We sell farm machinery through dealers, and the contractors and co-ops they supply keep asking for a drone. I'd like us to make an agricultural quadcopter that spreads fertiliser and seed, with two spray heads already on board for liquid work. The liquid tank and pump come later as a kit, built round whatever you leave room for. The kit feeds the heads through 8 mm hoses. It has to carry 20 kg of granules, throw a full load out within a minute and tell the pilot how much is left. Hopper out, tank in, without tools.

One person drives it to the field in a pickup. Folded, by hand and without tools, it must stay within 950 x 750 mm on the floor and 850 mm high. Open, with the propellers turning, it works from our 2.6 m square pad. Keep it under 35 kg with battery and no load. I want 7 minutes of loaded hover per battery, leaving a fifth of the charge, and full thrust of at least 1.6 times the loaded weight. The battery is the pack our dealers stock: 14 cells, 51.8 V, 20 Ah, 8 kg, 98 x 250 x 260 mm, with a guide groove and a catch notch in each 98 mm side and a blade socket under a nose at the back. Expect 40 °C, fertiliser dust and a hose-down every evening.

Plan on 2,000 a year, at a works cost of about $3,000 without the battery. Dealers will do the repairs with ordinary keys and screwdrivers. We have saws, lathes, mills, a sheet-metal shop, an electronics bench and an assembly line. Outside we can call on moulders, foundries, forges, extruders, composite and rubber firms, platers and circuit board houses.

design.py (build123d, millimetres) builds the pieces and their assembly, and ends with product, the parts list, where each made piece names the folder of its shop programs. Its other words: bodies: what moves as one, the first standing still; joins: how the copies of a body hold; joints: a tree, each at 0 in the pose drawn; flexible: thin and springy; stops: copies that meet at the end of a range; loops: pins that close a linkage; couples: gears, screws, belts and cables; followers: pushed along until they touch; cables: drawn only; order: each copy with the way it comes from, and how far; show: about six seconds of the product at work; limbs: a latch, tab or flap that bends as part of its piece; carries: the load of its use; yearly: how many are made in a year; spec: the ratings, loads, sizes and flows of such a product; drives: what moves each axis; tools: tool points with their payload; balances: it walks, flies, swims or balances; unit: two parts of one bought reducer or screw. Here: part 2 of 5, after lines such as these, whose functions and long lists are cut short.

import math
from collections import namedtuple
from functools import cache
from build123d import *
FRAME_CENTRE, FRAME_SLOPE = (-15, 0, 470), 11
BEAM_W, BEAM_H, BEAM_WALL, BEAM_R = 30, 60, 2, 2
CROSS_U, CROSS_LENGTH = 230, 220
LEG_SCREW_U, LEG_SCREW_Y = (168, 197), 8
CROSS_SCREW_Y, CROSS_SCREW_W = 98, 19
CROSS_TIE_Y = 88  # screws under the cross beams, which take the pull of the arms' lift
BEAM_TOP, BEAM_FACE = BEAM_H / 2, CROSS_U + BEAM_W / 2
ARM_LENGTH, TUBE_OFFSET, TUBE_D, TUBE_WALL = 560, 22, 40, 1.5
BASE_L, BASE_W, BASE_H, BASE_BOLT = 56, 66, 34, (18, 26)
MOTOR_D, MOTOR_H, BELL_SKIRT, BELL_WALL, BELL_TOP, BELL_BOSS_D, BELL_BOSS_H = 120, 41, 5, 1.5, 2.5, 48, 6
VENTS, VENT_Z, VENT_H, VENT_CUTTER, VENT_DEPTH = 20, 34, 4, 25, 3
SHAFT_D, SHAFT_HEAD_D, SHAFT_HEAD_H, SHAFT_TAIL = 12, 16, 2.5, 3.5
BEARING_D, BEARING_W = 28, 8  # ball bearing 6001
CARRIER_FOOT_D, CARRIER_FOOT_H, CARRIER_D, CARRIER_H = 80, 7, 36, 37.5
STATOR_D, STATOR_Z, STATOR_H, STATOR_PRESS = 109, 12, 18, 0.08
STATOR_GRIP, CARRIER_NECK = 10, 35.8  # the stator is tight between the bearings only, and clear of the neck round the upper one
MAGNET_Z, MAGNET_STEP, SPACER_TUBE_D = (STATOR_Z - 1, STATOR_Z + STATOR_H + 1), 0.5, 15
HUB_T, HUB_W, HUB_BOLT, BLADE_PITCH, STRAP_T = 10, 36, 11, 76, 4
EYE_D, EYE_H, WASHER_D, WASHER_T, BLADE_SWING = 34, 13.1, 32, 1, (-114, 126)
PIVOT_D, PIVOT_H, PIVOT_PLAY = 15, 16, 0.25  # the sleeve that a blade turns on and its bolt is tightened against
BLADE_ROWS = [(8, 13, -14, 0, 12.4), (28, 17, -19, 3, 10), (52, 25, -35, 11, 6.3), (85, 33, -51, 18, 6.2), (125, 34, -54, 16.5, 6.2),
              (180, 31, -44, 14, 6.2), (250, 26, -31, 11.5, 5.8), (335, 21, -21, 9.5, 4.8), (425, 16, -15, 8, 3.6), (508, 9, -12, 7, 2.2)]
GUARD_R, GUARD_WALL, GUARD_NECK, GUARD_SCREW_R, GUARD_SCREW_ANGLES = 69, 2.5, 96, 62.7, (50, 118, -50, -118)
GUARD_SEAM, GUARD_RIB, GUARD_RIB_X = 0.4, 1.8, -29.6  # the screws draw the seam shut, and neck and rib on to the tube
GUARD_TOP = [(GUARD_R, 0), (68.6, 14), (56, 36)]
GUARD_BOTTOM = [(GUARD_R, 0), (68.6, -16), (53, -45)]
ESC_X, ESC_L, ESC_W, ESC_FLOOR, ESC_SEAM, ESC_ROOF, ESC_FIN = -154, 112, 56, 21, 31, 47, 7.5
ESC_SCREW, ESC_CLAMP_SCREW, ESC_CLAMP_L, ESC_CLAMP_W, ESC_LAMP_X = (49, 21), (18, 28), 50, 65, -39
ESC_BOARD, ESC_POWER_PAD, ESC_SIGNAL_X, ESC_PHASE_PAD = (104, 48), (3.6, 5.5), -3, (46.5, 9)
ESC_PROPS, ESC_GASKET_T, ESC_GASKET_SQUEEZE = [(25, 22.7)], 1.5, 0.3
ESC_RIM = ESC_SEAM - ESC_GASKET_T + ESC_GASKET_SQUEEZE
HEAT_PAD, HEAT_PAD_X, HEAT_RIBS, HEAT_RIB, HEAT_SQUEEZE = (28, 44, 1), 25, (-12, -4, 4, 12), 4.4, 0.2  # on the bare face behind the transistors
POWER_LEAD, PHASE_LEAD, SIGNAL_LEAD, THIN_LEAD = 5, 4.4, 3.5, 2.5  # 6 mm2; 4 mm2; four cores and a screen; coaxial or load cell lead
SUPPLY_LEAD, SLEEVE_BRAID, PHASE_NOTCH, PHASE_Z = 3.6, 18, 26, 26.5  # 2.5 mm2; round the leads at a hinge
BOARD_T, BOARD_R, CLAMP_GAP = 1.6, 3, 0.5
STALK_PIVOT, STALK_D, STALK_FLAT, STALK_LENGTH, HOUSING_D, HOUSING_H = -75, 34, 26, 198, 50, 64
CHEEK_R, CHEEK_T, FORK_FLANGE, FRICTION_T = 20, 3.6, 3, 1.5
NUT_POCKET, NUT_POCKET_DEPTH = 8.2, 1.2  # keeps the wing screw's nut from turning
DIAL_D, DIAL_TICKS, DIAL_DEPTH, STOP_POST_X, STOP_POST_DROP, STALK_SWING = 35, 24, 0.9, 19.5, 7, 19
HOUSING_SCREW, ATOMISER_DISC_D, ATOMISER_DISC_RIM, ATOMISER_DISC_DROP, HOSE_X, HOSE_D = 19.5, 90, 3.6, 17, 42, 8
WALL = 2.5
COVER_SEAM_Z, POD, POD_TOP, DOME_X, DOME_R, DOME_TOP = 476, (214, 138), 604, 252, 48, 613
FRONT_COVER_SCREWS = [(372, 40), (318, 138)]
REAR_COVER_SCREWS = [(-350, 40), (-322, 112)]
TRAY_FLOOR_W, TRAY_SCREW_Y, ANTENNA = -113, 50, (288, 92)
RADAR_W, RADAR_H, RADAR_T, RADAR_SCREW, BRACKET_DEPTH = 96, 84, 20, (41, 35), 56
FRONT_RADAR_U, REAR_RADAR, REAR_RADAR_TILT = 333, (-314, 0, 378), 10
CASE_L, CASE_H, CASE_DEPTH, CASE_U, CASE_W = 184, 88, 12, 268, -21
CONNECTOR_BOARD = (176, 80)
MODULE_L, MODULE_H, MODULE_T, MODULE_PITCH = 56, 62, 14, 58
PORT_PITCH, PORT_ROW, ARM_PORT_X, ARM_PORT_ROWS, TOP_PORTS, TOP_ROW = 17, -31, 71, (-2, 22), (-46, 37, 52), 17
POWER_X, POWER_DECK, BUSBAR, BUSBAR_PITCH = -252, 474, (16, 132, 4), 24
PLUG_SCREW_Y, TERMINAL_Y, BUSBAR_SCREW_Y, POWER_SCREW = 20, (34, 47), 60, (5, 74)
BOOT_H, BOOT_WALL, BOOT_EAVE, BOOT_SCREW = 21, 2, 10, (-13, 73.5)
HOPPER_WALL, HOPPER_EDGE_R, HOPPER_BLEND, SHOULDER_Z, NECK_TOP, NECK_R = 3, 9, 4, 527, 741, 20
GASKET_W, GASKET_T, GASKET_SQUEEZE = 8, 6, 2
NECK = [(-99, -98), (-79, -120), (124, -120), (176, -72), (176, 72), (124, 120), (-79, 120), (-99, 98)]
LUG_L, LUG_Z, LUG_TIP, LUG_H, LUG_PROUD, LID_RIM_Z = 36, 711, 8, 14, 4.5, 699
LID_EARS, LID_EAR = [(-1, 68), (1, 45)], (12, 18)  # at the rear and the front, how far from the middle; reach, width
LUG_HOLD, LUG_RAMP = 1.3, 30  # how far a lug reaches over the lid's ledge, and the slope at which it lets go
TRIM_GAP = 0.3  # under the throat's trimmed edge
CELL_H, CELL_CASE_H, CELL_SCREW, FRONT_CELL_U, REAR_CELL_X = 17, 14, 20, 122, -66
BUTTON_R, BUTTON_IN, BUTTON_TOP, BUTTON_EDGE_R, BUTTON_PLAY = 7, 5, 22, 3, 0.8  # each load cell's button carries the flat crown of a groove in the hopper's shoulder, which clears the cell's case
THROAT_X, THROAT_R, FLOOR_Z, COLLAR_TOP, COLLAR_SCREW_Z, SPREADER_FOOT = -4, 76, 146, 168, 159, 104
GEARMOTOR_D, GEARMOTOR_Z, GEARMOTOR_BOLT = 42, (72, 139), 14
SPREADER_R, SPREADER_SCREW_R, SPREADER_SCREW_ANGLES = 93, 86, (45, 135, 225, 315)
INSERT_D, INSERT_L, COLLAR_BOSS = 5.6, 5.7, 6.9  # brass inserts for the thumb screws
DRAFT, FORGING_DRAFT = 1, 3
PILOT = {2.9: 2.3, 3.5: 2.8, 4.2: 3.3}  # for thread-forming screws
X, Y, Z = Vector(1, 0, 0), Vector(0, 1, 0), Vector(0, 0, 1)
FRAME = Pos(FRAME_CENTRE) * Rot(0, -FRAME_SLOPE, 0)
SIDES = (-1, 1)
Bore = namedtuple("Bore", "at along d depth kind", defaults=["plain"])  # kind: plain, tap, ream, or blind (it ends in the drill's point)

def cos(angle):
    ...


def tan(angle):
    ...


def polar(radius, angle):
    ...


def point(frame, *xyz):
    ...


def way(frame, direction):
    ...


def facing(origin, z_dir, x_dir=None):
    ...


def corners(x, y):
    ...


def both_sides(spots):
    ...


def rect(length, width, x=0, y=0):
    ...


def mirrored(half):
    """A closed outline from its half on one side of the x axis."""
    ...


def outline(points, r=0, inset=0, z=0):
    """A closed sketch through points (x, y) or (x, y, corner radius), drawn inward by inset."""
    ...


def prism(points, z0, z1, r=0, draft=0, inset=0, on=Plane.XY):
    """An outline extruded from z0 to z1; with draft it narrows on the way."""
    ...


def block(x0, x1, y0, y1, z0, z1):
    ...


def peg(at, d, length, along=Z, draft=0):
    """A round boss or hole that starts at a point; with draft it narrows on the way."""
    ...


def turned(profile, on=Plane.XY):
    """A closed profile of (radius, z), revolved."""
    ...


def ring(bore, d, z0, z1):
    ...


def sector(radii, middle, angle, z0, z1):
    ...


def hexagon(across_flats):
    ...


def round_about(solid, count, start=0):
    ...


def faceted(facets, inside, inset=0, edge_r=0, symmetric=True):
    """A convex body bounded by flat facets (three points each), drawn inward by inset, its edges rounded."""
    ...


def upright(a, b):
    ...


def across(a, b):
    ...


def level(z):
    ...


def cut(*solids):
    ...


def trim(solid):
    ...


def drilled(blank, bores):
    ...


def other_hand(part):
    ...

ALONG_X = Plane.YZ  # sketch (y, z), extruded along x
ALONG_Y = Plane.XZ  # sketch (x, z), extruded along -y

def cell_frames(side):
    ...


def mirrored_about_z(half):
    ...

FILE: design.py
GUARD_SCREWS = [polar(GUARD_SCREW_R, angle) for angle in GUARD_SCREW_ANGLES]
GUARD_OPENING = rect(76, 42, 11)


@cache
def guard_body(k, inset=0):
    """The outside of the upper (1) or lower (-1) half of the motor guard, drawn inward by inset."""
    profile, past = GUARD_TOP if k > 0 else GUARD_BOTTOM, -k * 2 * inset
    rim, band, edge = profile
    neck_h = 33 if k > 0 else 26
    drum = outline([(-30, rim[1] - k * 20), (rim[0] + 0.4, rim[1] - k * 20), (*band, 3), (*edge, 3), (-30, edge[1])], inset=inset)
    neck = [across((-GUARD_NECK, 0), (-GUARD_NECK + 1, k * neck_h)), across((-30, 0), (-30, 1)), across((-GUARD_NECK, k * neck_h), (-50, k * (neck_h + 1))), level(-k * 20),
            ((-GUARD_NECK, -26, 0), (-55, -36, 0), (-55, -35.3, k * 20)), ((-GUARD_NECK, -25.6, k * (neck_h - 14)), (-55, -35.6, k * (neck_h - 17)), (-55, -22, k * (neck_h + 1)))]
    with BuildPart() as body:
        with BuildSketch(Plane.XZ):
            add(Face(drum))
            split(bisect_by=Plane.YZ)
        revolve(axis=Axis.Z)
        add(faceted(neck, (-60, 0, k * 5), inset))
        split(bisect_by=Plane.XY.offset(past), keep=Keep.TOP if k > 0 else Keep.BOTTOM)
    return body.part


def guard_rib(k):
    """Joins the two inner screw posts and saddles the tube."""
    return prism(rect(GUARD_RIB + 0.4, 2 * GUARD_SCREWS[1][1] - (5 if k > 0 else 9.4), GUARD_RIB_X), k * 45, 0, 0, 0.55) & guard_body(k, 1)


def guard_mouth():
    return peg((0, 0, 30), 96, 20)


def make_guard_top():
    with BuildPart() as guard:
        add(guard_body(1))
        cut(guard_body(1, GUARD_WALL))
        for x, y in GUARD_SCREWS:
            add(peg((x, y, 36), 8.4, 36, -Z, 0.6) & guard_body(1, 1) & block(-80, 80, -80, 80, 0, 40))
            cut(peg((x, y, 0), PILOT[3.5] + 0.2, 19, Z, 0.6))
        add(guard_rib(1))
        cut(guard_mouth(), peg((-GUARD_NECK - 1, 0, 0), TUBE_D, GUARD_NECK, X))
        cut(prism(rect(6, PHASE_NOTCH, -GUARD_NECK + 1), 10, 29.5, 0, DRAFT))
        split(bisect_by=Plane.XY.offset(GUARD_SEAM), keep=Keep.TOP)
    return guard.part


def make_guard_bottom():
    with BuildPart() as guard:
        add(guard_body(-1))
        cut(guard_body(-1, GUARD_WALL))
        for x, y in GUARD_SCREWS:
            add(peg((x, y, -45), 12.6, 45, Z, 0.6) & guard_body(-1, 1) & block(-80, 80, -80, 80, -50, 0))
            cut(peg((x, y, -46), 8.4, 43, Z, 0.6), peg((x, y, -4), 3.8, 5))
        add(guard_rib(-1))
        cut(prism(GUARD_OPENING, -50, -40, 12), peg((-GUARD_NECK - 1, 0, 0), TUBE_D, GUARD_NECK, X))
        split(bisect_by=Plane.XY, keep=Keep.BOTTOM)
    return guard.part


ESC_PLAN, ESC_SLOT = rect(ESC_L, ESC_W), rect(32, 20, -5)
ESC_BOARD_Z = ESC_SEAM - BOARD_T


def make_controller_tray():
    """Sits on the tube; the power and signal leads come up through its floor. Two props carry the board under the heat pad."""
    with BuildPart() as tray:
        add(prism(ESC_PLAN, ESC_RIM, ESC_FLOOR, 5, 2))
        add(prism(rect(ESC_CLAMP_L, TUBE_D + 6), ESC_FLOOR + 1, 0.5, 2, DRAFT))
        for x, y in corners(*ESC_CLAMP_SCREW):
            add(peg((x, y, ESC_RIM), 8, ESC_RIM - 0.5, -Z, 0.6))
            add(prism(rect(2.4, 6, x, y - math.copysign(3.5, y)), ESC_FLOOR + 1, 0.5, 0, 0.6))
        cut(prism(ESC_PLAN, ESC_RIM, ESC_FLOOR + 2.2, 5, 2, 2.2))
        cut(prism(rect(ESC_CLAMP_L, TUBE_D + 6), 0.5, ESC_FLOOR, 2, 0.6, 2.9), peg((-ESC_L, 0, 0), TUBE_D, 2 * ESC_L, X))
        for x, y in corners(*ESC_SCREW):
            add(peg((x, y, ESC_FLOOR + 1), 7.4, ESC_BOARD_Z - ESC_FLOOR - 1, Z, DRAFT))
            cut(peg((x, y, ESC_FLOOR - 1), 3.6, 10, Z, 0.6))
        add([peg((x, y, ESC_FLOOR + 1), 2.6, ESC_BOARD_Z - ESC_FLOOR - 1, Z, DRAFT) for x, y in both_sides(ESC_PROPS)])
        for x, y in corners(*ESC_CLAMP_SCREW):
            cut(peg((x, y, 0.5), PILOT[3.5] + 0.25, 20, Z, 0.6))
        cut(prism(ESC_SLOT, ESC_FLOOR - 1, ESC_FLOOR + 3, 8), prism(rect(6, PHASE_NOTCH, ESC_L / 2 - 1), ESC_FLOOR + 2.2, ESC_SEAM, 0, -DRAFT))
    return tray.part


def make_controller_gasket():
    """Squeezed by a fifth between tray and case; its lip keeps it on the tray's rim."""
    low = ESC_RIM - ESC_GASKET_SQUEEZE / 2
    with BuildPart() as gasket:
        add(prism(ESC_PLAN, low, low + ESC_GASKET_T, 5))
        add(prism(ESC_PLAN, low, low - 1.5, 5, 2, 2.3) - block(ESC_L / 2 - 5, ESC_L / 2, -PHASE_NOTCH / 2 - 3, PHASE_NOTCH / 2 + 3, 0, low))
        cut(prism(ESC_PLAN, low - 2, ESC_SEAM + 1, 5, inset=3.2))
    return gasket.part


PHASE_GRIP_X = (ESC_L / 2 - 4, ESC_L / 2 - 2.5, ESC_L / 2 + 0.5)


def make_phase_grip():
    """Plugs the notch in the tray's end under the gasket, and seals round the three phase leads."""
    (inner, wall, outer), floor = PHASE_GRIP_X, ESC_FLOOR + 2.2
    section = lambda width, low, high: rect(width, high - low, 0, (low + high) / 2)
    with BuildPart() as grip:
        add(prism(section(PHASE_NOTCH + 2 * GRIP_TIGHT, floor - 0.1, ESC_RIM), wall, outer, on=ALONG_X))
        add(prism(section(PHASE_NOTCH + 4, floor - 0.1, ESC_BOARD_Z - 0.1), inner, wall, on=ALONG_X))
        cut(*(peg((inner, k * ESC_PHASE_PAD[1], PHASE_Z), PHASE_LEAD - GRIP_TIGHT, outer - inner, X) for k in (-1, 0, 1)))
    return grip.part


GRIP_Z, GRIP_TIGHT = (20.3, ESC_FLOOR + 2.2, 25), 0.25
GRIP_HOLES = [(ESC_POWER_PAD[0], side * ESC_POWER_PAD[1], POWER_LEAD) for side in SIDES] + [(ESC_SIGNAL_X, 0, SIGNAL_LEAD)]


def make_lead_grip():
    """Plugs the tray's slot, and clamps the three leads so that their solder joints take no pull."""
    low, floor, top = GRIP_Z
    with BuildPart() as grip:
        add(prism(ESC_SLOT, low, floor, 8, inset=-GRIP_TIGHT))
        add(prism(ESC_SLOT, floor, top, 8, inset=-2))
        cut(*(peg((x, y, low), d - GRIP_TIGHT, top - low) for x, y, d in GRIP_HOLES))
    return grip.part


def make_controller_clamp():
    with BuildPart() as clamp:
        add(peg((-ESC_CLAMP_L, 0, 0), TUBE_D + 5, 2 * ESC_CLAMP_L, X) & prism(rect(ESC_CLAMP_L, 60), -CLAMP_GAP, -25, 0, DRAFT))
        add(prism(rect(ESC_CLAMP_L - 1, ESC_CLAMP_W), -CLAMP_GAP, -3.5, 5))
        cut(peg((-ESC_L, 0, 0), TUBE_D, 2 * ESC_L, X))
        cut(prism(rect(24, 30), -26, -8, 6, DRAFT))
        cut(*(peg((x, y, -4), 3.8, 4) for x, y in corners(*ESC_CLAMP_SCREW)))
    return clamp.part


ESC_TAPS = [Bore((x, y, ESC_SEAM), Z, 3, 8.5, "tap") for x, y in corners(*ESC_SCREW)]
LAMP_WINDOW, LENS_PLAN = rect(16, 26, ESC_LAMP_X + 2), rect(30, 48, ESC_LAMP_X + 1)


@cache
def controller_casting():
    with BuildPart() as case:
        add(prism(ESC_PLAN, ESC_SEAM, ESC_ROOF, 5, 2))
        cut(prism(ESC_PLAN, ESC_SEAM, ESC_ROOF - 2, 5, 2, 2))
        for x, y in corners(*ESC_SCREW):
            add(peg((x, y, ESC_ROOF - 1), 6.8, ESC_ROOF - 1 - ESC_SEAM, -Z, 1.5))
            add(prism(rect(14, 14, x + math.copysign(3.4, x), y + math.copysign(3.4, y)), ESC_ROOF - 1, ESC_SEAM + 1, 3.6, 1.5) & prism(ESC_PLAN, ESC_SEAM, ESC_ROOF, 5, 2, 1))
        for k in range(12):
            add(prism(rect(2.4, ESC_W - 5, -17 + 6 * k), ESC_ROOF - 0.5, ESC_ROOF + ESC_FIN, 0, 2))
        add([prism(rect(HEAT_RIB, HEAT_PAD[1] - 1, HEAT_PAD_X + x), ESC_ROOF - 1, ESC_SEAM + HEAT_PAD[2] - HEAT_SQUEEZE, 0, 1.2) for x in HEAT_RIBS])
        cut(prism(LAMP_WINDOW, ESC_ROOF - 3, ESC_ROOF + 1, 3))
    return case.part


def make_controller_case():
    return drilled(controller_casting(), ESC_TAPS)


def make_lamp_lens():
    with BuildPart() as lens:
        add(prism(LENS_PLAN, ESC_ROOF, ESC_ROOF + ESC_FIN + 1, 4, 6))
        cut(prism(LENS_PLAN, ESC_ROOF, ESC_ROOF + ESC_FIN - 1, 4, 6, 2))
    return lens.part


def bare_board(size, holes):
    """holes: their places, by diameter."""
    with BuildPart() as board:
        with BuildSketch():
            RectangleRounded(*size, BOARD_R)
            for d, places in holes.items():
                with Locations(*places):
                    Circle(d / 2, mode=Mode.SUBTRACT)
        extrude(amount=BOARD_T)
    return board.part


def make_controller_board():
    power = [(ESC_POWER_PAD[0], side * ESC_POWER_PAD[1]) for side in SIDES]
    phases = [(ESC_PHASE_PAD[0], k * ESC_PHASE_PAD[1]) for k in (-1, 0, 1)]
    return bare_board(ESC_BOARD, {3.2: corners(*ESC_SCREW), 4.4: power, 3.75: phases})


# ======== Motor, from its foot upward, and propeller

STATOR_SEAT = (CARRIER_D + STATOR_PRESS) / 2
CARRIER_OUTSIDE = [(CARRIER_FOOT_D / 2 - 0.5, 0), (CARRIER_FOOT_D / 2, 0.5), (CARRIER_FOOT_D / 2, CARRIER_FOOT_H - 0.5), (CARRIER_FOOT_D / 2 - 0.5, CARRIER_FOOT_H), (21, CARRIER_FOOT_H),
                   (21, STATOR_Z), (STATOR_SEAT, STATOR_Z), (STATOR_SEAT, STATOR_Z + STATOR_GRIP), (CARRIER_NECK / 2, STATOR_Z + STATOR_GRIP + 1),
                   (CARRIER_NECK / 2, CARRIER_H - 0.5), (CARRIER_NECK / 2 - 0.5, CARRIER_H)]
CARRIER_WAIST = 25
SEAT_D = BEARING_D - 0.02  # N7 for a 6001 bearing
BEARING_SEAT = [(SEAT_D / 2 + 0.5, 0), (SEAT_D / 2, 0.5), (SEAT_D / 2, BEARING_W), (CARRIER_WAIST / 2, BEARING_W)]
CARRIER_TAPS = [Bore((x, y, -1), Z, 4, CARRIER_FOOT_H + 2, "tap") for x, y in corners(*BASE_BOLT)]


def make_stator_carrier():
    with BuildPart() as carrier:
        add(turned(CARRIER_OUTSIDE + [(r, CARRIER_H - z) for r, z in BEARING_SEAT] + BEARING_SEAT[::-1]))
    return drilled(carrier.part, CARRIER_TAPS)


BELL_BORE, BELL_CEILING = MOTOR_D - 2 * BELL_WALL, MOTOR_H - BELL_TOP
MAGNET_SEAT = [(BELL_BORE / 2 + 0.5, BELL_SKIRT), (BELL_BORE / 2, BELL_SKIRT + 1), (BELL_BORE / 2, MAGNET_Z[1]), (BELL_BORE / 2 - MAGNET_STEP, MAGNET_Z[1]), (BELL_BORE / 2 - MAGNET_STEP, BELL_CEILING)]
BELL_OUTSIDE = [(MOTOR_D / 2, BELL_SKIRT), (MOTOR_D / 2, MOTOR_H - 1), (MOTOR_D / 2 - 1, MOTOR_H), (BELL_BOSS_D / 2, MOTOR_H), (BELL_BOSS_D / 2, MOTOR_H + BELL_BOSS_H - 0.5), (BELL_BOSS_D / 2 - 0.5, MOTOR_H + BELL_BOSS_H)]
BELL_TAPS = [Bore((x, y, MOTOR_H + BELL_BOSS_H + 1), -Z, 4, BELL_BOSS_H + BELL_TOP + 2, "tap") for x, y in corners(HUB_BOLT, HUB_BOLT)]
VENT_AXIS = MOTOR_D / 2 - VENT_DEPTH + VENT_CUTTER / 2


def make_motor_bell():
    inside = [(SHAFT_D / 2, MOTOR_H + BELL_BOSS_H), (SHAFT_D / 2, BELL_CEILING), *MAGNET_SEAT[::-1]]
    with BuildPart() as bell:
        add(turned(BELL_OUTSIDE + inside))
        cut(*round_about(peg((VENT_AXIS, 0, VENT_Z), VENT_CUTTER, VENT_H), VENTS))
    return drilled(bell.part, BELL_TAPS)


SHAFT_TOP, CLIP_GROOVE_D, CLIP_GROOVE_W, SHAFT_PRESS = MOTOR_H + BELL_BOSS_H, 9, 1.15, 0.04
JOURNAL = (SHAFT_D - 0.02) / 2  # slides into both 6001 bearings by hand, and is set in them with retaining compound
SHAFT_OUTSIDE = [(JOURNAL - 0.5, -SHAFT_TAIL), (JOURNAL, 0.5 - SHAFT_TAIL), (JOURNAL, BELL_CEILING - 0.5), ((SHAFT_D + SHAFT_PRESS) / 2, BELL_CEILING), ((SHAFT_D + SHAFT_PRESS) / 2, SHAFT_TOP),
                 (SHAFT_HEAD_D / 2, SHAFT_TOP), (SHAFT_HEAD_D / 2, SHAFT_TOP + SHAFT_HEAD_H - 0.5), (SHAFT_HEAD_D / 2 - 0.5, SHAFT_TOP + SHAFT_HEAD_H)]


def make_motor_shaft():
    with BuildPart() as shaft:
        add(turned([(0, -SHAFT_TAIL), *SHAFT_OUTSIDE, (0, SHAFT_TOP + SHAFT_HEAD_H)]))
        cut(ring(CLIP_GROOVE_D, SHAFT_D + 2, -CLIP_GROOVE_W, 0))
    return shaft.part


HUB_TAPS = [Bore((i * BLADE_PITCH / 2, 0, HUB_T + 1), -Z, 8, HUB_T + 2, "tap") for i in SIDES]
HUB_HOLES = [Bore((x, y, HUB_T + 1), -Z, 4.3, HUB_T + 2) for x, y in corners(HUB_BOLT, HUB_BOLT)] + [Bore((0, 0, HUB_T + 1), -Z, SHAFT_HEAD_D + 0.03, HUB_T + 2, "ream")]


def hub_blank():
    with BuildPart() as hub:
        with BuildSketch():
            SlotCenterToCenter(BLADE_PITCH, HUB_W)
        extrude(amount=HUB_T)
    return hub.part


def make_propeller_hub():
    return drilled(hub_blank(), HUB_TAPS + HUB_HOLES)


STRAP_SLOT, STRAP_HOLE = (46, 14), 8.3


def make_propeller_strap():
    with BuildPart() as strap:
        with BuildSketch():
            SlotCenterToCenter(BLADE_PITCH, HUB_W)
            SlotOverall(*STRAP_SLOT, mode=Mode.SUBTRACT)
            with GridLocations(BLADE_PITCH, 0, 2, 1):
                Circle(STRAP_HOLE / 2, mode=Mode.SUBTRACT)
        extrude(amount=STRAP_T)
    return strap.part


BLADE_CAMBER, BLADE_EDGE, BLADE_CONE = 0.04, 0.9, 14
GATE_LAND = 0.6 - EYE_D / 2  # a flat behind the eye, for the wide gate through which the root is packed
# A plate moulded into the root takes the pull round the pivot, and halves the wall that the melt must freeze through
ROOT_PLATE = [(-14, -14, 13.9), (8, -14, 8), (14, -7.5, 5), (34, -7.5, 6), (46, -1, 3), (46, 5, 3), (39, 11.5, 5), (13, 11.5, 8), (5, 14, 8), (-14, 14, 13.9)]
ROOT_PLATE_T, ROOT_PLATE_HOLES = 2, [(0, 0, PIVOT_D + PIVOT_PLAY), (21, 2, 4), (32, 2, 4)]
BLADE_STATIONS = range(BLADE_ROWS[0][0], BLADE_ROWS[-1][0] + 1, 20)
CHORD_STEPS = (0, 0.06, 0.18, 0.36, 0.58, 0.8, 1)


def blade_row(x):
    """A section between the given ones, on curves that never overshoot them."""
    steps = list(zip(BLADE_ROWS, BLADE_ROWS[1:]))
    rates = [[(v - u) / (b[0] - a[0]) for u, v in zip(a, b)] for a, b in steps]
    slopes = [rates[0], *([2 * p * q / (p + q) if p * q > 0 else 0 for p, q in zip(a, b)] for a, b in zip(rates, rates[1:])), rates[-1]]
    k = sum(x > b[0] for _, b in steps[:-1])
    (a, b), h = steps[k], steps[k][1][0] - steps[k][0][0]
    t = (x - a[0]) / h
    return [(1 + 2 * t) * (1 - t) ** 2 * u + t * (1 - t) ** 2 * h * p + t * t * (3 - 2 * t) * v + t * t * (t - 1) * h * q for u, v, p, q in zip(a, b, slopes[k], slopes[k + 1])]


def blade_line(station, face):
    """Points from the leading to the trailing edge on the upper (1) or lower (-1) face, or on the camber line (0)."""
    x, lead, trail, pitch, thick = blade_row(station)
    camber, rise = BLADE_CAMBER * math.tanh(x / 60) * (lead - trail), BLADE_CONE * (x / BLADE_ROWS[-1][0]) ** 2
    spots = []
    for t in CHORD_STEPS:
        y, fullness = lead + (trail - lead) * t, math.sin(math.pi * t**0.62)
        spots.append(Vector(x, y, rise + y * tan(pitch) + camber * (4 * t * (1 - t) - 0.8) + face * (BLADE_EDGE + (thick - BLADE_EDGE) * fullness) / 2))
    return spots


def blade_section(station):
    upper, lower = blade_line(station, 1), blade_line(station, -1)
    curves = [Edge.make_spline(spots, parameters=list(CHORD_STEPS)) for spots in (upper, lower)]
    return Wire([curves[0], Edge.make_line(upper[-1], lower[-1]), curves[1], Edge.make_line(lower[0], upper[0])])


@cache
def make_root_plate():
    with BuildPart() as plate:
        add(prism(ROOT_PLATE, 0, ROOT_PLATE_T))
        cut(*(peg((x, y, 0), d, ROOT_PLATE_T) for x, y, d in ROOT_PLATE_HOLES))
    return plate.part


def plate_in_blade(hand):
    return Rot(90 - 90 * hand, 0, 0) * Pos(0, 0, -ROOT_PLATE_T / 2)


def blade_blank():
    with BuildPart() as blade:
        add(Solid.make_loft([blade_section(station) for station in BLADE_STATIONS]))
        add(turned([(0, -EYE_H / 2), (EYE_D / 2 - 0.15, -EYE_H / 2), (EYE_D / 2, 0), (EYE_D / 2 - 0.15, EYE_H / 2), (0, EYE_H / 2)]))
        cut(prism([(GATE_LAND, 0), (GATE_LAND + 0.1, EYE_H), (-EYE_D, EYE_H), (-EYE_D, -EYE_H), (GATE_LAND + 0.1, -EYE_H)], -10, 10, on=ALONG_Y))
    return blade.part


def make_anticlockwise_blade():
    """Warm and damp it doesn't flutter below 3900 rpm. Its neck bears 18 MPa in hover and 32 at full thrust, without the plate's help."""
    plate = plate_in_blade(1) * make_root_plate()
    with BuildPart() as blade:
        add(blade_blank())
        cut(peg((0, 0, -EYE_H / 2), PIVOT_D + PIVOT_PLAY, EYE_H), plate)
    return blade.part


def make_clockwise_blade():
    return other_hand(make_anticlockwise_blade())


# ======== Atomiser; the stalk's origin is its pivot

FORK_INSIDE = STALK_FLAT / 2 + FRICTION_T - 0.3
FORK_OUTSIDE = FORK_INSIDE + CHEEK_T - 0.2
CHEEK_HOLE = Bore((0, -FORK_OUTSIDE - 1, STALK_PIVOT), Y, 5.3, 2 * FORK_OUTSIDE + 2)


def dial(side):
    """The ribbed face of a cheek; z points outward."""
    return Plane((0, side * FORK_OUTSIDE, STALK_PIVOT), X, Y * side)

def make_atomiser_fork():
    top, reach = -BASE_H - FORK_FLANGE, -BASE_H - FORK_FLANGE - STALK_PIVOT + CHEEK_R
    side_view = mirrored_about_z([(CHEEK_R + 1.5, top + 1, 0), (CHEEK_R, STALK_PIVOT - CHEEK_R, CHEEK_R - 0.1)])
    with BuildPart() as fork:
        add(prism(rect(BASE_L, BASE_W), -BASE_H, top, 7))
        for j in SIDES:
            cheek = rect(60, CHEEK_T + 0.8, 0, j * (FORK_INSIDE + CHEEK_T / 2))
            add(prism(cheek, top + 1, top - reach, 0, 0.6) & prism(side_view, -30, 30, on=ALONG_Y))
            add(prism(rect(CHEEK_T + 0.8, 10, j * (STOP_POST_X + CHEEK_T / 2)), top + 1, STALK_PIVOT - STOP_POST_DROP, 0, 0.6))
            cut(dial(j) * peg((0, 0, 0), DIAL_D, 2), dial(j) * prism(hexagon(NUT_POCKET), -NUT_POCKET_DEPTH, 0))
            cut(*(dial(j) * sector((8, DIAL_D / 2 - 1), 360 * k / DIAL_TICKS, 8, -DIAL_DEPTH, 1) for k in range(DIAL_TICKS)))
        cut(*(peg((x, y, top), 4.5, FORK_FLANGE) for x, y in corners(*BASE_BOLT)))
    return drilled(fork.part, [CHEEK_HOLE])


STALK_HOLES = [Bore((0, -STALK_D / 2, 0), Y, 5.3, STALK_D)]
STALK_TOP, STALK_CABLE = 14, (5.5, 5)


@cache
def stalk_body(inset=0):
    foot, r, housing = -STALK_LENGTH, STALK_D / 2, HOUSING_D / 2
    profile = [(-10, foot - 10), (housing + 0.1, foot - 10), (housing - 0.7, foot + HOUSING_H, 4), (r + 0.6, foot + HOUSING_H + 20, 12), (r - 1, STALK_TOP, 6), (-10, STALK_TOP)]
    with BuildPart() as body:
        with BuildSketch(Plane.XZ):
            add(Face(outline(profile, inset=inset)))
            split(bisect_by=Plane.YZ)
        revolve(axis=Axis.Z)
        flat = STALK_FLAT / 2
        trim(prism(mirrored_about_z([(40, foot - 20), (40, -110), (flat + 0.3, -26), (flat - 0.3, 30)]), -40, 40, inset=inset, on=ALONG_X))
        split(bisect_by=Plane.XY.offset(foot - inset), keep=Keep.TOP)
    return body.part


@cache
def stalk_blank():
    foot = -STALK_LENGTH
    with BuildPart() as stalk:
        add(stalk_body())
        for x, y in corners(HOUSING_SCREW, HOUSING_SCREW):
            add(peg((x, y, foot), 7.8, 22, Z, 0.6))
        for angle in range(45, 316, 15):
            add(prism(rect(5, 2.2, HOUSING_D / 2), foot, foot + HOUSING_H - 8, 0, 0.6).rotate(Axis.Z, angle))
        cut(stalk_body(WALL))
        for x, y in corners(HOUSING_SCREW, HOUSING_SCREW):
            cut(peg((x, y, foot), PILOT[3.5] + 0.2, 19.5, Z, 0.6))
        cut(peg((*STALK_CABLE, 9), 7, 8))
    return stalk.part


def make_atomiser_stalk():
    return drilled(stalk_blank(), STALK_HOLES)


def d_shaft(d, z0, z1, play=0):
    """A shaft end, or the bore for it, with one flat."""
    return peg((0, 0, z0), d + play, z1 - z0) & block(-d, 0.4 * d + play / 2, -d, d, z0, z1)


def make_atomiser_disc():
    r = ATOMISER_DISC_D / 2
    with BuildPart() as disc:
        add(turned([(0, 0), (18, 0), (r, 2), (r, ATOMISER_DISC_RIM), (18, 2.2), (5.5, 2.2), (5.3, 7), (0, 7)]))
        add(round_about(prism([(19, 1.2), (r - 1, 3), (r - 1, 5), (19, 5.6)], -0.6, 0.6, on=ALONG_Y), 24))
        cut(d_shaft(6, 0, 7, 0.1))
    return disc.part


# ======== Covers. Facets are given for the right half

NOSE = [(388, -55, COVER_SEAM_Z), (326, -157, COVER_SEAM_Z)]
RIDGE = [across((192, 609), (360, 560)), across((360, 560), (388, COVER_SEAM_Z)), ((192, -71, 609), (360, -55, 560), (230, -95, 566)),
         (NOSE[0], (360, -55, 560), (350, -85, 500)), across((191, 540), (194, 609)), ((200, -112, 440), (380, -112, 440), (200, -108, 560)), level(440)]
WING = [level(569), ((215, -156, 569), (292, -156, 547), (320, -55, 549)), ((140, -157, COVER_SEAM_Z), (326, -157, COVER_SEAM_Z), (140, -154.5, 569)),
        ((386, -55, COVER_SEAM_Z), NOSE[1], (292, -150, 546)), ((137, -150, 540), (195, -88, 540), (197, -88, 600)), across((138, 540), (139, 570)),
        ((200, -30, 440), (380, -30, 440), (200, -33, 560)), level(444)]
COVER_EDGE_R, COVER_GAP = 6, 2.5


@cache
def front_cover_body(inset=0):
    wing = faceted(WING, (260, -100, 500), inset, COVER_EDGE_R, symmetric=False)
    knob = lambda x, y, r, top, foot, draft: turned([(0, foot), (r + (top - foot) * tan(draft) - inset, foot), (r - inset, top - inset, max(3.5 - inset, 0.5)), (0, top - inset)], Plane((x, y, 0)))
    with BuildPart() as body:
        add(faceted(RIDGE, (280, 0, 500), inset, COVER_EDGE_R))
        add([wing, wing.mirror(Plane.XZ)])
        add(knob(DOME_X, 0, DOME_R - 5, DOME_TOP, 560, 14))
        add([knob(POD[0], side * POD[1], 13.5, POD_TOP, 555, 2.5) for side in SIDES])
    return body.part


def well(x, y, floor, top):
    """A screw well, sunk from above: its outside and its hole."""
    rise = top - floor
    return peg((x, y, top), 13 + 2 * rise * tan(0.6), rise, -Z, 0.6), [peg((x, y, top), 8.4 + 2 * (rise - 3) * tan(0.6), rise - 3, -Z, 0.6), peg((x, y, floor - 1), 3.8, 5)]


def pillar(x, y, top, rise=80):
    """A post for a cover's screw, cored from below: its outside and its holes."""
    widened = lambda d, length: d + 2 * length * tan(1.5)
    return peg((x, y, top - rise), widened(7.4, rise), rise, Z, 1.5), [peg((x, y, top), PILOT[3.5] + 0.1, 12, -Z, 0.6), peg((x, y, top - rise), widened(3.8, rise - 14), rise - 14, Z, 1.5)]


def make_front_cover():
    over_frame = lambda x: (x, FRAME_CENTRE[2] + (x - FRAME_CENTRE[0]) * tan(FRAME_SLOPE) + (BEAM_TOP + COVER_GAP) / cos(FRAME_SLOPE))
    over_fork = [(100, 400), (259, 400), (256, 549), (178, 557), over_frame(170), over_frame(100)]
    with BuildPart() as cover:
        add(front_cover_body())
        cut(front_cover_body(WALL))
        for x, y in both_sides(FRONT_COVER_SCREWS):
            outside, holes = well(x, y, COVER_SEAM_Z, 560)
            add(outside & front_cover_body(1))
            cut(*holes)
        split(bisect_by=Plane.XY.offset(COVER_SEAM_Z), keep=Keep.TOP)
        cut(prism([(100, 400), (238, 400), over_frame(235), over_frame(100)], -170, 170, on=ALONG_Y))
        cut(*(prism(over_fork, side * 145, side * 170, on=ALONG_Y) for side in SIDES))
    return cover.part


def in_frame(u, y, w):
    return tuple(point(FRAME, u, y, w))


def frame_facet(a, b):
    """A facet across the frame through two points (u, w)."""
    return in_frame(a[0], 0, a[1]), in_frame(b[0], 0, b[1]), in_frame(b[0], -1, b[1])


FRONT_TRAY = [level(560), frame_facet((BEAM_FACE, 0), (BEAM_FACE, 1)), frame_facet((0, TRAY_FLOOR_W), (1, TRAY_FLOOR_W)), across((388, COVER_SEAM_Z), (366, 428)),
              ((140, -157, COVER_SEAM_Z), (326, -157, COVER_SEAM_Z), (140, -156, 446)), ((386, -55, COVER_SEAM_Z), NOSE[1], (319, -157, 452)),
              ((250, -156, 452), (320, -156, 456), (290, -108, 412)), ((381, -55, 462), (320, -157, 456), (340, -75, 423))]
BRACKET_DRAFT = 0.6
BRACKET_IN_SEAT = Rot(BRACKET_DRAFT, 0, 0) * Pos(0, -RADAR_H / 2, 0)
FRONT_SEAT = FRAME * facing((FRONT_RADAR_U, 0, TRAY_FLOOR_W), X, Y)
BRACKET_ROOF_SCREWS = corners(24, 10)
GROMMET_Y, GROMMET_W, GROMMET_D = (-76, 20, 76), -72, 20


def roof_screw(seat, x, z):
    """Between a tray's floor and the roof of its radar bracket, pointing up."""
    return seat * facing((x, 0, z - BRACKET_DEPTH / 2), Y)


def antenna_frame(side):
    return FRAME * Pos(ANTENNA[0], side * ANTENNA[1], TRAY_FLOOR_W)


def through_floor(frame, d):
    return Bore(point(frame, 0, 0, -1), way(frame, Z), d, WALL + 2)


FRONT_TRAY_HOLES = [through_floor(roof_screw(FRONT_SEAT, x, z), 4.5) for x, z in BRACKET_ROOF_SCREWS]
FRONT_TRAY_HOLES += [through_floor(roof_screw(FRONT_SEAT, 0, 0), 16)] + [through_floor(antenna_frame(side), 6.2) for side in SIDES]
FRONT_TRAY_HOLES += [through_floor(FRAME * facing((BEAM_FACE, y, GROMMET_W), X), GROMMET_D) for y in GROMMET_Y]
FRONT_TRAY_HOLES += [through_floor(FRAME * facing((BEAM_FACE, side * TRAY_SCREW_Y, 0), X), 4.5) for side in SIDES]
TAB_HALF, TAB_TOP, TRAY_LAND_X = 82, 528, NOSE[0][0] - 0.8


@cache
def front_tray_body(inset=0):
    return faceted(FRONT_TRAY, (300, 0, 470), inset, COVER_EDGE_R)


@cache
def front_tray_blank():
    tab = prism(mirrored_about_z([(TAB_HALF, COVER_SEAM_Z - 1), (TAB_HALF - 14, TAB_TOP, 6)]), 210, 245, on=ALONG_X)
    with BuildPart() as tray:
        add(front_tray_body())
        cut(front_tray_body(WALL))
        trim(block(200, TRAY_LAND_X, -170, 170, 380, COVER_SEAM_Z).fuse(tab))
        for x, y in both_sides(FRONT_COVER_SCREWS):
            outside, holes = pillar(x, y, COVER_SEAM_Z)
            add(outside & front_tray_body(1))
            cut(*holes)
    return tray.part


def make_front_tray():
    return drilled(front_tray_blank(), FRONT_TRAY_HOLES)


# The rear cover and tray are drawn square to the frame
TAIL = [(-364, -58, BEAM_TOP), (-312, -157, BEAM_TOP)]
REAR_COVER = [across((-190, 92), (-325, 80)), across((-325, 80), (-364, BEAM_TOP)), ((-190, -157, BEAM_TOP), TAIL[1], (-190, -155, 72)), (*TAIL, (-296, -140, 62)),
              ((-190, -155, 76), (-300, -150, 52), (-190, -105, 92)), across((-184, BEAM_TOP), (-188, 92)), level(0)]
REAR_SEAT = FRAME.inverse() * Pos(REAR_RADAR) * Rot(0, REAR_RADAR_TILT, 0) * facing((0, 0, 0), -X, -Y)
REAR_FLOOR = [tuple(point(REAR_SEAT, x, 0, z)) for x, z in ((0, 0), (0, 1), (1, 0))]
REAR_TRAY = [level(60), across((-BEAM_FACE, BEAM_TOP), (-BEAM_FACE - 1, -60)), REAR_FLOOR, across((-364, BEAM_TOP), (-352, -16)), ((-250, -157, BEAM_TOP), TAIL[1], (-250, -156, 0)),
             (*TAIL, (-304, -157, 0)), ((-250, -156, -14), (-305, -156, -2), (-270, -100, -58))]
REAR_OUTLET, OUTLET_D, TRAY_EAR = (-62, -43), 10, (82.2, 100, 3)  # the ears lie on the rear beam: from, to, thickness
TRAY_EAR_SCREWS = both_sides([(-CROSS_U - LEG_SCREW_Y, CROSS_TIE_Y)])
REAR_TRAY_HOLES = [through_floor(roof_screw(REAR_SEAT, x, z), 4.5) for x, z in BRACKET_ROOF_SCREWS] + [through_floor(roof_screw(REAR_SEAT, 0, 0), 16)]
REAR_TRAY_HOLES += [Bore((-BEAM_FACE + 1, y, w), -X, 7.4, 6) for y, w in corners(CROSS_SCREW_Y, CROSS_SCREW_W)] + [Bore((-BEAM_FACE + 1, *REAR_OUTLET), -X, OUTLET_D, 6)]
REAR_FORK_EDGE = -276


@cache
def rear_cover_body(inset=0):
    return faceted(REAR_COVER, (-260, 0, 50), inset, COVER_EDGE_R)


def make_rear_cover():
    with BuildPart() as cover:
        add(rear_cover_body())
        cut(rear_cover_body(WALL))
        for x, y in both_sides(REAR_COVER_SCREWS):
            outside, holes = well(x, y, BEAM_TOP, 90)
            add(outside & rear_cover_body(1))
            cut(*holes)
        split(bisect_by=Plane.XY.offset(BEAM_TOP), keep=Keep.TOP)
        cut(prism(mirrored([(-170, 128, 0), (-199, 128, 4), (-199, 43, 4), (-270, 43, 8)]), 20, 100, 0, 0.6))
        cut(*(prism([(REAR_FORK_EDGE, 20), (REAR_FORK_EDGE + 4, 44), (-205, 47), (-203, 20)], side * 140, side * 170, on=ALONG_Y) for side in SIDES))
    return cover.part


@cache
def rear_tray_body(inset=0):
    return faceted(REAR_TRAY, (-290, 0, 10), inset, COVER_EDGE_R)


def rear_tray_land(side):
    """Fills the draft of the tray's wall where it lies on the beam, round the heads of the beam's screws."""
    return prism(mirrored_about_z([(7, BEAM_TOP), (6, -CROSS_SCREW_W - 7)]), -BEAM_FACE - 1.5, -BEAM_FACE, on=ALONG_X).translate((0, side * CROSS_SCREW_Y, 0))


@cache
def rear_tray_blank():
    with BuildPart() as tray:
        add(rear_tray_body())
        cut(rear_tray_body(WALL))
        for x, y in both_sides(REAR_COVER_SCREWS):
            outside, holes = pillar(x, y, BEAM_TOP)
            add(outside & rear_tray_body(1))
            cut(*holes)
        add([rear_tray_land(side) for side in SIDES])
        split(bisect_by=Plane.XY.offset(BEAM_TOP), keep=Keep.BOTTOM)
        cut(*(prism(rect(60, 80, REAR_FORK_EDGE + 28, side * 152), BEAM_TOP + 1, -47, 0, DRAFT) for side in SIDES))
        inner, outer, thick = TRAY_EAR
        for u, y in TRAY_EAR_SCREWS:
            add(prism(rect(BEAM_W / 2 + 1, outer - inner, u - 1.5, math.copysign(inner + outer, y) / 2), BEAM_TOP, BEAM_TOP + thick, 1, DRAFT))
            cut(peg((u, y, BEAM_TOP), 4.5, thick))
    return tray.part


def make_rear_tray():
    return drilled(rear_tray_blank(), REAR_TRAY_HOLES)


CAMERA_SCREW_X, CAMERA_Z = 26, -38
RADAR_BRACKET_HOLES = [Bore((x, RADAR_H / 2 + 1, z - BRACKET_DEPTH / 2), -Y, PILOT[4.2], 10) for x, z in BRACKET_ROOF_SCREWS]
RADAR_BRACKET_HOLES += [Bore((0, RADAR_H / 2 + 1, -BRACKET_DEPTH / 2), -Y, 16, 6)]
RADAR_BRACKET_HOLES += [Bore((i * CAMERA_SCREW_X, -RADAR_H / 2 - 1, CAMERA_Z), Y, PILOT[2.9], 10) for i in SIDES] + [Bore((0, -RADAR_H / 2 - 1, CAMERA_Z), Y, 16, 6)]


@cache
def radar_bracket_blank():
    """A box behind a radar, open toward z; its roof (y) hangs under a tray."""
    x, y, notch = RADAR_W / 2, RADAR_H / 2, 13.5
    plan = mirrored(mirrored_about_z([(x, y - notch, 4), (x - notch, y - notch, 3), (x - notch, y, 4)]))
    with BuildPart() as bracket:
        add(prism(plan, 0, -BRACKET_DEPTH, 0, BRACKET_DRAFT))
        add(prism(rect(RADAR_W, RADAR_H), 0, -3, 7, BRACKET_DRAFT, 0.2))
        cut(prism(plan, 0, 3 - BRACKET_DEPTH, 0, BRACKET_DRAFT, 3))
        add([prism(rect(5.6, 4.6, i * CAMERA_SCREW_X, 4.3 - y), 1 - BRACKET_DEPTH, CAMERA_Z + 3.5, 0, BRACKET_DRAFT) for i in SIDES])
        add([prism(rect(9.4, 4.4, i * BRACKET_ROOF_SCREWS[-1][0], y - 4.2), 1 - BRACKET_DEPTH, -13, 0, BRACKET_DRAFT) for i in SIDES])
        for x, y in corners(*RADAR_SCREW):
            add(peg((x, y, -1), 7.4, 10, -Z, DRAFT))
            cut(peg((x, y, 0), PILOT[3.5] + 0.1, 11, -Z, BRACKET_DRAFT))
    return bracket.part


def make_radar_bracket():
    return drilled(radar_bracket_blank(), RADAR_BRACKET_HOLES)


# ======== Avionics and power. The case's axes: x across the frame, y up, z forward from its back

CASE_AT = FRAME * facing((CASE_U, 0, CASE_W), X, Y)
CASE_LEGS = [(x, w - CASE_W) for x, w in corners(CROSS_SCREW_Y, CROSS_SCREW_W)]
CASE_LEG_DEPTH = CASE_U - BEAM_FACE
MODULE_Y, MODULE_SCREW, RTK_SCREW, RTK_AT = 8, (24, 27), 27, (-3, 19)
BOARD_SCREWS = [(k * MODULE_PITCH + i * MODULE_SCREW[0] * (-1 if k > 0 else 1), MODULE_Y + i * MODULE_SCREW[1]) for k in (-1, 0, 1) for i in SIDES]
SIGNAL_PLUG, SUPPLY_PLUG, ARM_PLUG, SHROUD_H = (10.6, 8), (8.4, 13), (17, 15), 8  # the supply's shroud takes an XT30; a shroud's key stops a wrong plug clear of the pins
SIGNAL_PORTS = [((k - 4.5) * PORT_PITCH, PORT_ROW) for k in range(10)] + [(x, TOP_ROW) for x in TOP_PORTS]
ARM_PORTS = [(i * ARM_PORT_X, y) for i in SIDES for y in ARM_PORT_ROWS]
PILOT_LAMP, KEY, LATCH_W, LATCH_HOLD = (42, 29), 1, 5, 0.6
HEADER_PITCH, HEADER_FOOT = 2.54, BOARD_T + 2.7  # a plug's nose reaches down over 5.8 mm of its pins
FINE_PITCH, FINE_FOOT, FINE_SOCKET = 2, BOARD_T + 2.2, 0.8  # the 5 V ports have a series of their own, and one pin-out
# Each kind of plug: its shroud, where its key stands, its nose, how far that stays above the case's back, its sockets, its ports
# The supply plug's boot slips over the XT30, whose two contacts aren't drawn
Plug = namedtuple("Plug", "size key nose foot contacts ports")


def pin_rows(count, pitch=HEADER_PITCH, socket=1):
    return [((k - (count - 1) / 2) * pitch, j * pitch / 2, socket, socket) for k in range(count) for j in SIDES]


def small_plug(key, columns, *ports):
    return Plug(SIGNAL_PLUG, key, (8.4, 5.6), HEADER_FOOT, pin_rows(columns), [SIGNAL_PORTS[k] for k in ports])


PLUGS = {"Signal plug": Plug(SIGNAL_PLUG, -2.75, (7, 5), FINE_FOOT, pin_rows(3, FINE_PITCH, FINE_SOCKET), [SIGNAL_PORTS[k] for k in (0, 1, 10)]),
         "Camera plug": small_plug(-1.65, 2, 6), "Port cap": small_plug(-1.65, 2, 7), "Radar plug": small_plug(-0.55, 2, 2, 3, 4),
         "Lamp plug": small_plug(0.55, 2, 5), "Spreader plug": small_plug(1.65, 3, 8), "Antenna plug": Plug(SIGNAL_PLUG, 2.75, (2, 2), BOARD_T + 2, [(0, 0, 0.7, 0.7)], SIGNAL_PORTS[11:]),
         "Supply plug": Plug(SUPPLY_PLUG, 0, (6.8, 11.4), BOARD_T + 4, [(0, 0, 5.4, 10.4)], SIGNAL_PORTS[9:10]), "Arm plug": Plug(ARM_PLUG, 0, (11, 5.6), HEADER_FOOT, pin_rows(4), ARM_PORTS)}


def make_avionics_case():
    plan = rect(CASE_L, CASE_H)
    with BuildPart() as case:
        add(prism(plan, CASE_DEPTH, 0, 6, 0.6))
        for x, y in CASE_LEGS:
            add(peg((x, y, CASE_DEPTH), 14, CASE_DEPTH + CASE_LEG_DEPTH, -Z, 0.6))
        cut(prism(plan, 0, CASE_DEPTH - WALL, 6, 0.6, WALL), prism(rect(CASE_L - 5, CASE_H), 0, -CASE_LEG_DEPTH))
        for x, y in CASE_LEGS:
            cut(peg((x, y, CASE_DEPTH), 9, CASE_DEPTH + CASE_LEG_DEPTH - 3, -Z, 0.6), peg((x, y, -CASE_LEG_DEPTH), 4.5, 4))
        for size, key, *_, ports in PLUGS.values():
            add([prism(rect(*size, x, y), CASE_DEPTH - 1, CASE_DEPTH + SHROUD_H, 2, 0, -1.6) for x, y in ports])
            cut(*(prism(rect(*size, x, y), CASE_DEPTH, CASE_DEPTH + SHROUD_H, 2) for x, y in ports))
            cut(*(prism(rect(*size, x, y), CASE_DEPTH - WALL, CASE_DEPTH, 2, 0, 0.7) for x, y in ports))
            add([prism(rect(KEY, 2 * KEY, x + key, y - size[1] / 2), CASE_DEPTH - WALL, CASE_DEPTH + SHROUD_H - 1) for x, y in ports])
            cut(*(prism(rect(LATCH_W + 0.5, 2.5, x, y + size[1] / 2 + 2.85), CASE_DEPTH - WALL, CASE_DEPTH) for x, y in ports))
        for x, y in BOARD_SCREWS:
            add(peg((x, y, CASE_DEPTH - 1), 6, CASE_DEPTH - 1 - BOARD_T, -Z, DRAFT))
            cut(peg((x, y, BOARD_T), PILOT[2.9], 7.9))
        for i in SIDES:
            add(peg((RTK_AT[0] + i * RTK_SCREW, RTK_AT[1], CASE_DEPTH - 1), 6, 6, -Z, DRAFT))
            cut(peg((RTK_AT[0] + i * RTK_SCREW, RTK_AT[1], CASE_DEPTH), PILOT[2.9], 7, -Z))
        cut(prism(rect(22, 8, *RTK_AT), CASE_DEPTH - WALL, CASE_DEPTH, 1), peg((*PILOT_LAMP, CASE_DEPTH - WALL), 4, WALL))
    return case.part


def make_connector_board():
    return bare_board(CONNECTOR_BOARD, {3.2: BOARD_SCREWS})


POWER_AT = Pos(POWER_X, 0, POWER_DECK)
POWER_L, POWER_W = 48, 162
POWER_PLAN = rect(POWER_L, POWER_W)
POWER_FOOT = Plane(POWER_AT.inverse() * FRAME * Pos(0, 0, BEAM_TOP))
POWER_WELL = 14
BUSBAR_TAPS = [Bore((0, side * y, BUSBAR[2] + 1), -Z, 4, BUSBAR[2] + 2, "tap") for y in (PLUG_SCREW_Y, *TERMINAL_Y) for side in SIDES]


def make_power_housing():
    with BuildPart() as housing:
        add(prism(POWER_PLAN, -30, 0, 5, DRAFT))
        add(prism(rect(2.4, 130), -1, 5, 0, DRAFT) - block(-2, 2, -27, 27, 0, 6))
        cut(prism(POWER_PLAN, -30, -WALL, 5, DRAFT, WALL))
        for x, y in corners(BUSBAR_PITCH / 2, BUSBAR_SCREW_Y) + both_sides([BOOT_SCREW]):
            add(peg((x, y, -1), 7, 9, -Z, DRAFT))
            cut(peg((x, y, 0), PILOT[3.5] + 0.1, 10, -Z, 0.6))
        for side in SIDES:
            spot = (POWER_SCREW[0], side * POWER_SCREW[1])
            add(peg((*spot, -1), 14, 28, -Z, DRAFT))
            cut(peg((*spot, 0), 9.4, POWER_WELL + 1.5, -Z, DRAFT), peg((*spot, -30), 4.5, 20))
        cut(*(peg((x, y, -WALL), 6, WALL) for spot in (PLUG_SCREW_Y, *TERMINAL_Y) for x, y in corners(BUSBAR_PITCH / 2, spot)))
        split(bisect_by=POWER_FOOT, keep=Keep.TOP)
    return housing.part


BOOT_PLAN = rect(POWER_L + BOOT_EAVE, POWER_W, -BOOT_EAVE / 2)


def busbar_cover_body():
    return prism(BOOT_PLAN, 0, BOOT_H, 5, DRAFT)


def make_busbar_cover():
    """A soft lid over busbars and lugs. It grips the battery plug's neck, and its leads leave under an eave at the rear."""
    back = BOOT_PLAN[0][0]
    with BuildPart() as cover:
        add(busbar_cover_body())
        cut(prism(BOOT_PLAN, 0, BOOT_H - BOOT_WALL, 5, DRAFT, BOOT_WALL))
        for x, y in both_sides([BOOT_SCREW]):
            add(peg((x, y, BOOT_H), 12.6, BOOT_H, -Z, 0.6))
            cut(peg((x, y, BOOT_H), 8.4, BOOT_H - 3, -Z, 0.6), peg((x, y, 0), 3.8, 3))
        cut(prism(rect(*PLUG_NECK), BOOT_H - BOOT_WALL, BOOT_H, 3, inset=0.2))
        cut(*(prism(rect(8, width, back, y), 0, high, 0, DRAFT) for width, y, high in ((30, 0, 12), (34, -49, 17.5), (34, 49, 17.5))))
    return cover.part


def busbar_blank():
    width, length, thickness = BUSBAR
    with BuildPart() as bar:
        with BuildSketch():
            RectangleRounded(width, length, 3)
            with GridLocations(0, 2 * BUSBAR_SCREW_Y, 1, 2):
                Circle(2, mode=Mode.SUBTRACT)
        extrude(amount=thickness)
    return bar.part


def make_busbar():
    return drilled(busbar_blank(), BUSBAR_TAPS)


# ======== Hopper

LID_BAND, LID_TOP, LID_BUMP_AT = LUG_PROUD - LUG_HOLD, NECK_TOP + GASKET_T - GASKET_SQUEEZE + WALL, (36, 52)
HOPPER_TOP = [upright((0, -150), (1, -150)), upright((43, -150), (128, -146)), upright((-110, 0), (-110, 1)), upright((186, 0), (186, 1)), upright((128, -150), (186, -88)), upright((-110, -130), (-92, -150)),
              ((-103, -150, 634), (43, -150, 660), (-20, -126, 668)), ((43, -150, 660), (130, -150, 652), (90, -126, 676)), across((-110, 640), (-102, 672)),
              across((186, 640), (179, 672)), level(686), level(SHOULDER_Z), frame_facet((0, BEAM_TOP + CELL_H), (1, BEAM_TOP + CELL_H))]
HOPPER_BELLY = [upright((0, -125), (1, -125)), upright((-106, 0), (-106, 1)), upright((178, 0), (178, 1)), upright((112, -125), (178, -78)), upright((-106, -98), (-76, -125)),
                across((178, 315), (104, 238)), ((0, -125, 290), (1, -125, 290), (0, -80, 226)), across((-106, 312), (-84, 222)),
                ((112, -125, 330), (178, -78, 335), (84, -80, 232)), ((-106, -98, 330), (-76, -125, 318), (-62, -80, 228)), level(196), level(600)]
HOPPER_SUMP = [upright((0, -64), (1, -64)), upright((-91, 0), (-91, 1)), upright((106, 0), (106, 1)), upright((70, -64), (106, -30)), upright((-91, -34), (-62, -64)),
               across((106, 203), (76, 173)), across((-91, 195), (-78, 173)), level(173), level(300)]


def on_neck(a, b, spot=None):
    """A place on the neck's face from corner a to corner b, at its middle unless given; x points outward."""
    return Plane(spot or (Vector(a) + Vector(b)) / 2, (Vector(b) - Vector(a)).cross(Z), Z)


# Hollow beads on the neck, over which the lid snaps
LUGS = [on_neck(*NECK[1:3], (20, NECK[1][1], 0)), on_neck(*NECK[5:7], (20, NECK[5][1], 0)), on_neck(*NECK[2:4]), on_neck(*NECK[4:6]), on_neck(NECK[7], NECK[0])]


@cache
def hopper_body(inset=0, past=0):
    """The hopper's outside, drawn inward by inset; past runs both openings on."""
    with BuildPart() as body:
        add(faceted(HOPPER_TOP, (30, 0, 600), inset, HOPPER_EDGE_R))
        for part in (faceted(HOPPER_BELLY, (30, 0, 400), inset, 2 * HOPPER_EDGE_R), faceted(HOPPER_SUMP, (0, 0, 220), inset, HOPPER_EDGE_R),
                     prism(NECK, 620, NECK_TOP + past, NECK_R, inset=inset), peg((THROAT_X, 0, FLOOR_Z + TRIM_GAP - past), 2 * (THROAT_R - inset), 110 + past)):
            before = body.part
            add(part)
            fillet(new_edges(before, part, combined=body.part), HOPPER_BLEND + inset)
        half = BUTTON_R + BUTTON_PLAY + inset
        groove = prism(rect(2 * half, 30 + 2 * half, 0, 15 - BUTTON_IN), CELL_H - 4, BUTTON_TOP + inset, half)
        groove = groove.fillet(BUTTON_EDGE_R + BUTTON_PLAY + inset, groove.faces().sort_by(Axis.Z)[-1].edges())
        cut(*(cell * Rot(0, 0, 90 - 90 * side) * groove for side in SIDES for cell in cell_frames(side)))
        bead = [(-8, LUG_Z - (LID_BAND + 8) * tan(LUG_RAMP)), (LUG_PROUD, LUG_Z + LUG_HOLD * tan(LUG_RAMP)), (LUG_PROUD, LUG_Z + LUG_TIP), (-8, LUG_Z + LUG_TIP + (LUG_PROUD + 8) * tan(50))]
        ends = prism(mirrored([(-12, LUG_L / 2 + 12), (10, LUG_L / 2 - 10)]), LUG_Z - 20, NECK_TOP, inset=inset)
        add([at * (prism(bead, -LUG_L, LUG_L, inset=inset, on=ALONG_Y) & ends) for at in LUGS])
    return body.part


COLLAR_ANGLES = (45, 135, 225, 315)
COLLAR_SCREWS = [facing((*polar(THROAT_R, angle), COLLAR_SCREW_Z), polar(1, angle)) for angle in COLLAR_ANGLES]
SPREADER_AT = Pos(THROAT_X, 0, 0)
HOPPER_HOLES = [Bore(point(SPREADER_AT * at, 0, 0, 1), way(at, -Z), 4.5, 6) for at in COLLAR_SCREWS]


def make_hopper():
    with BuildPart() as hopper:
        add(hopper_body())
        cut(hopper_body(HOPPER_WALL, 1))
    return drilled(hopper.part, HOPPER_HOLES)


def lid_crown():
    return prism(NECK, LUG_Z - WALL, LID_TOP, NECK_R, 0.6, -0.6 - WALL)


def make_hopper_lid():
    """Snaps over five beads on the neck, which show in its windows."""
    step, top = LUG_Z, LID_TOP
    with BuildPart() as lid:
        add(lid_crown())
        chamfer(lid.faces().sort_by(Axis.Z)[-1].edges(), 2)
        add(prism(NECK, LID_RIM_Z, step, NECK_R, 0.6, -LID_BAND - WALL - 0.1))
        reach, width = LID_EAR
        for end, y in both_sides(LID_EARS):
            at = Plane((NECK[0 if end < 0 else 3][0], y, 0), X * end, Z)
            add(at * prism(rect(reach + 2, width, reach / 2 + 5), LID_RIM_Z, LID_RIM_Z + WALL, 2, DRAFT))
            gusset = [(2, LID_RIM_Z + 1), (reach + 5, LID_RIM_Z + 1), (reach + 4, LID_RIM_Z + 11), (2, top - 6)]
            add([at * (prism(gusset, -width, width, on=ALONG_Y) & prism(rect(60, 2.4, 0, j * (width / 2 - 2.5)), LID_RIM_Z, top, 0, 0.6)) for j in SIDES])
        cut(prism(NECK, LID_RIM_Z, step - WALL, NECK_R, 0.6, -LID_BAND - 0.1), prism(NECK, step - WALL, top - WALL, NECK_R, 0.6, -0.6))
        cut(*(at * prism(rect(2 * LID_BAND, LUG_L + 3), step - WALL - 1, LUG_Z + LUG_H) for at in LUGS))
        for x, y in both_sides([LID_BUMP_AT]):
            add(prism(rect(200, 44, x, y), top - 1, top + 3, 14, 20))
            cut(prism(rect(200, 44, x, y), top - WALL - 0.5, top + 3 - WALL, 14, 20, 2))
    return lid.part


def make_lid_gasket():
    """Soft polyurethane foam, squeezed by a third on the neck's rim."""
    with BuildPart() as gasket:
        add(prism(NECK, 0, GASKET_T, NECK_R))
        cut(prism(NECK, 0, GASKET_T, NECK_R, inset=GASKET_W))
    return gasket.part


# ======== Spreader, about the throat's axis

POD_PLAN = rect(72, 76, -92, -6)
SPREADER_SCREWS = [polar(SPREADER_SCREW_R, angle) for angle in SPREADER_SCREW_ANGLES]
HOUSING_HOLES = [Bore(point(at, 0, 0, COLLAR_BOSS + 1), way(at, -Z), d, depth) for at in COLLAR_SCREWS for d, depth in ((4.5, 18), (INSERT_D, INSERT_L + 1))]
GEARMOTOR_SCREWS = [polar(GEARMOTOR_BOLT, angle) for angle in (45, 135, 225, 315)]
SPREADER_SOCKET, POD_TOP_Z = (-112, 16), FLOOR_Z + 4  # for an M12 panel socket


@cache
def spreader_body(inset=0):
    with BuildPart() as body:
        add(turned([(0, SPREADER_FOOT - inset), (SPREADER_R - inset, SPREADER_FOOT - inset), (SPREADER_R - 0.5 - inset, SPREADER_FOOT + 12), (83.5 - inset, FLOOR_Z - 8), (83 - inset, FLOOR_Z - inset), (0, FLOOR_Z - inset)]))
        add(prism(POD_PLAN, SPREADER_FOOT - inset, POD_TOP_Z - inset, 16, 3, inset))
    return body.part
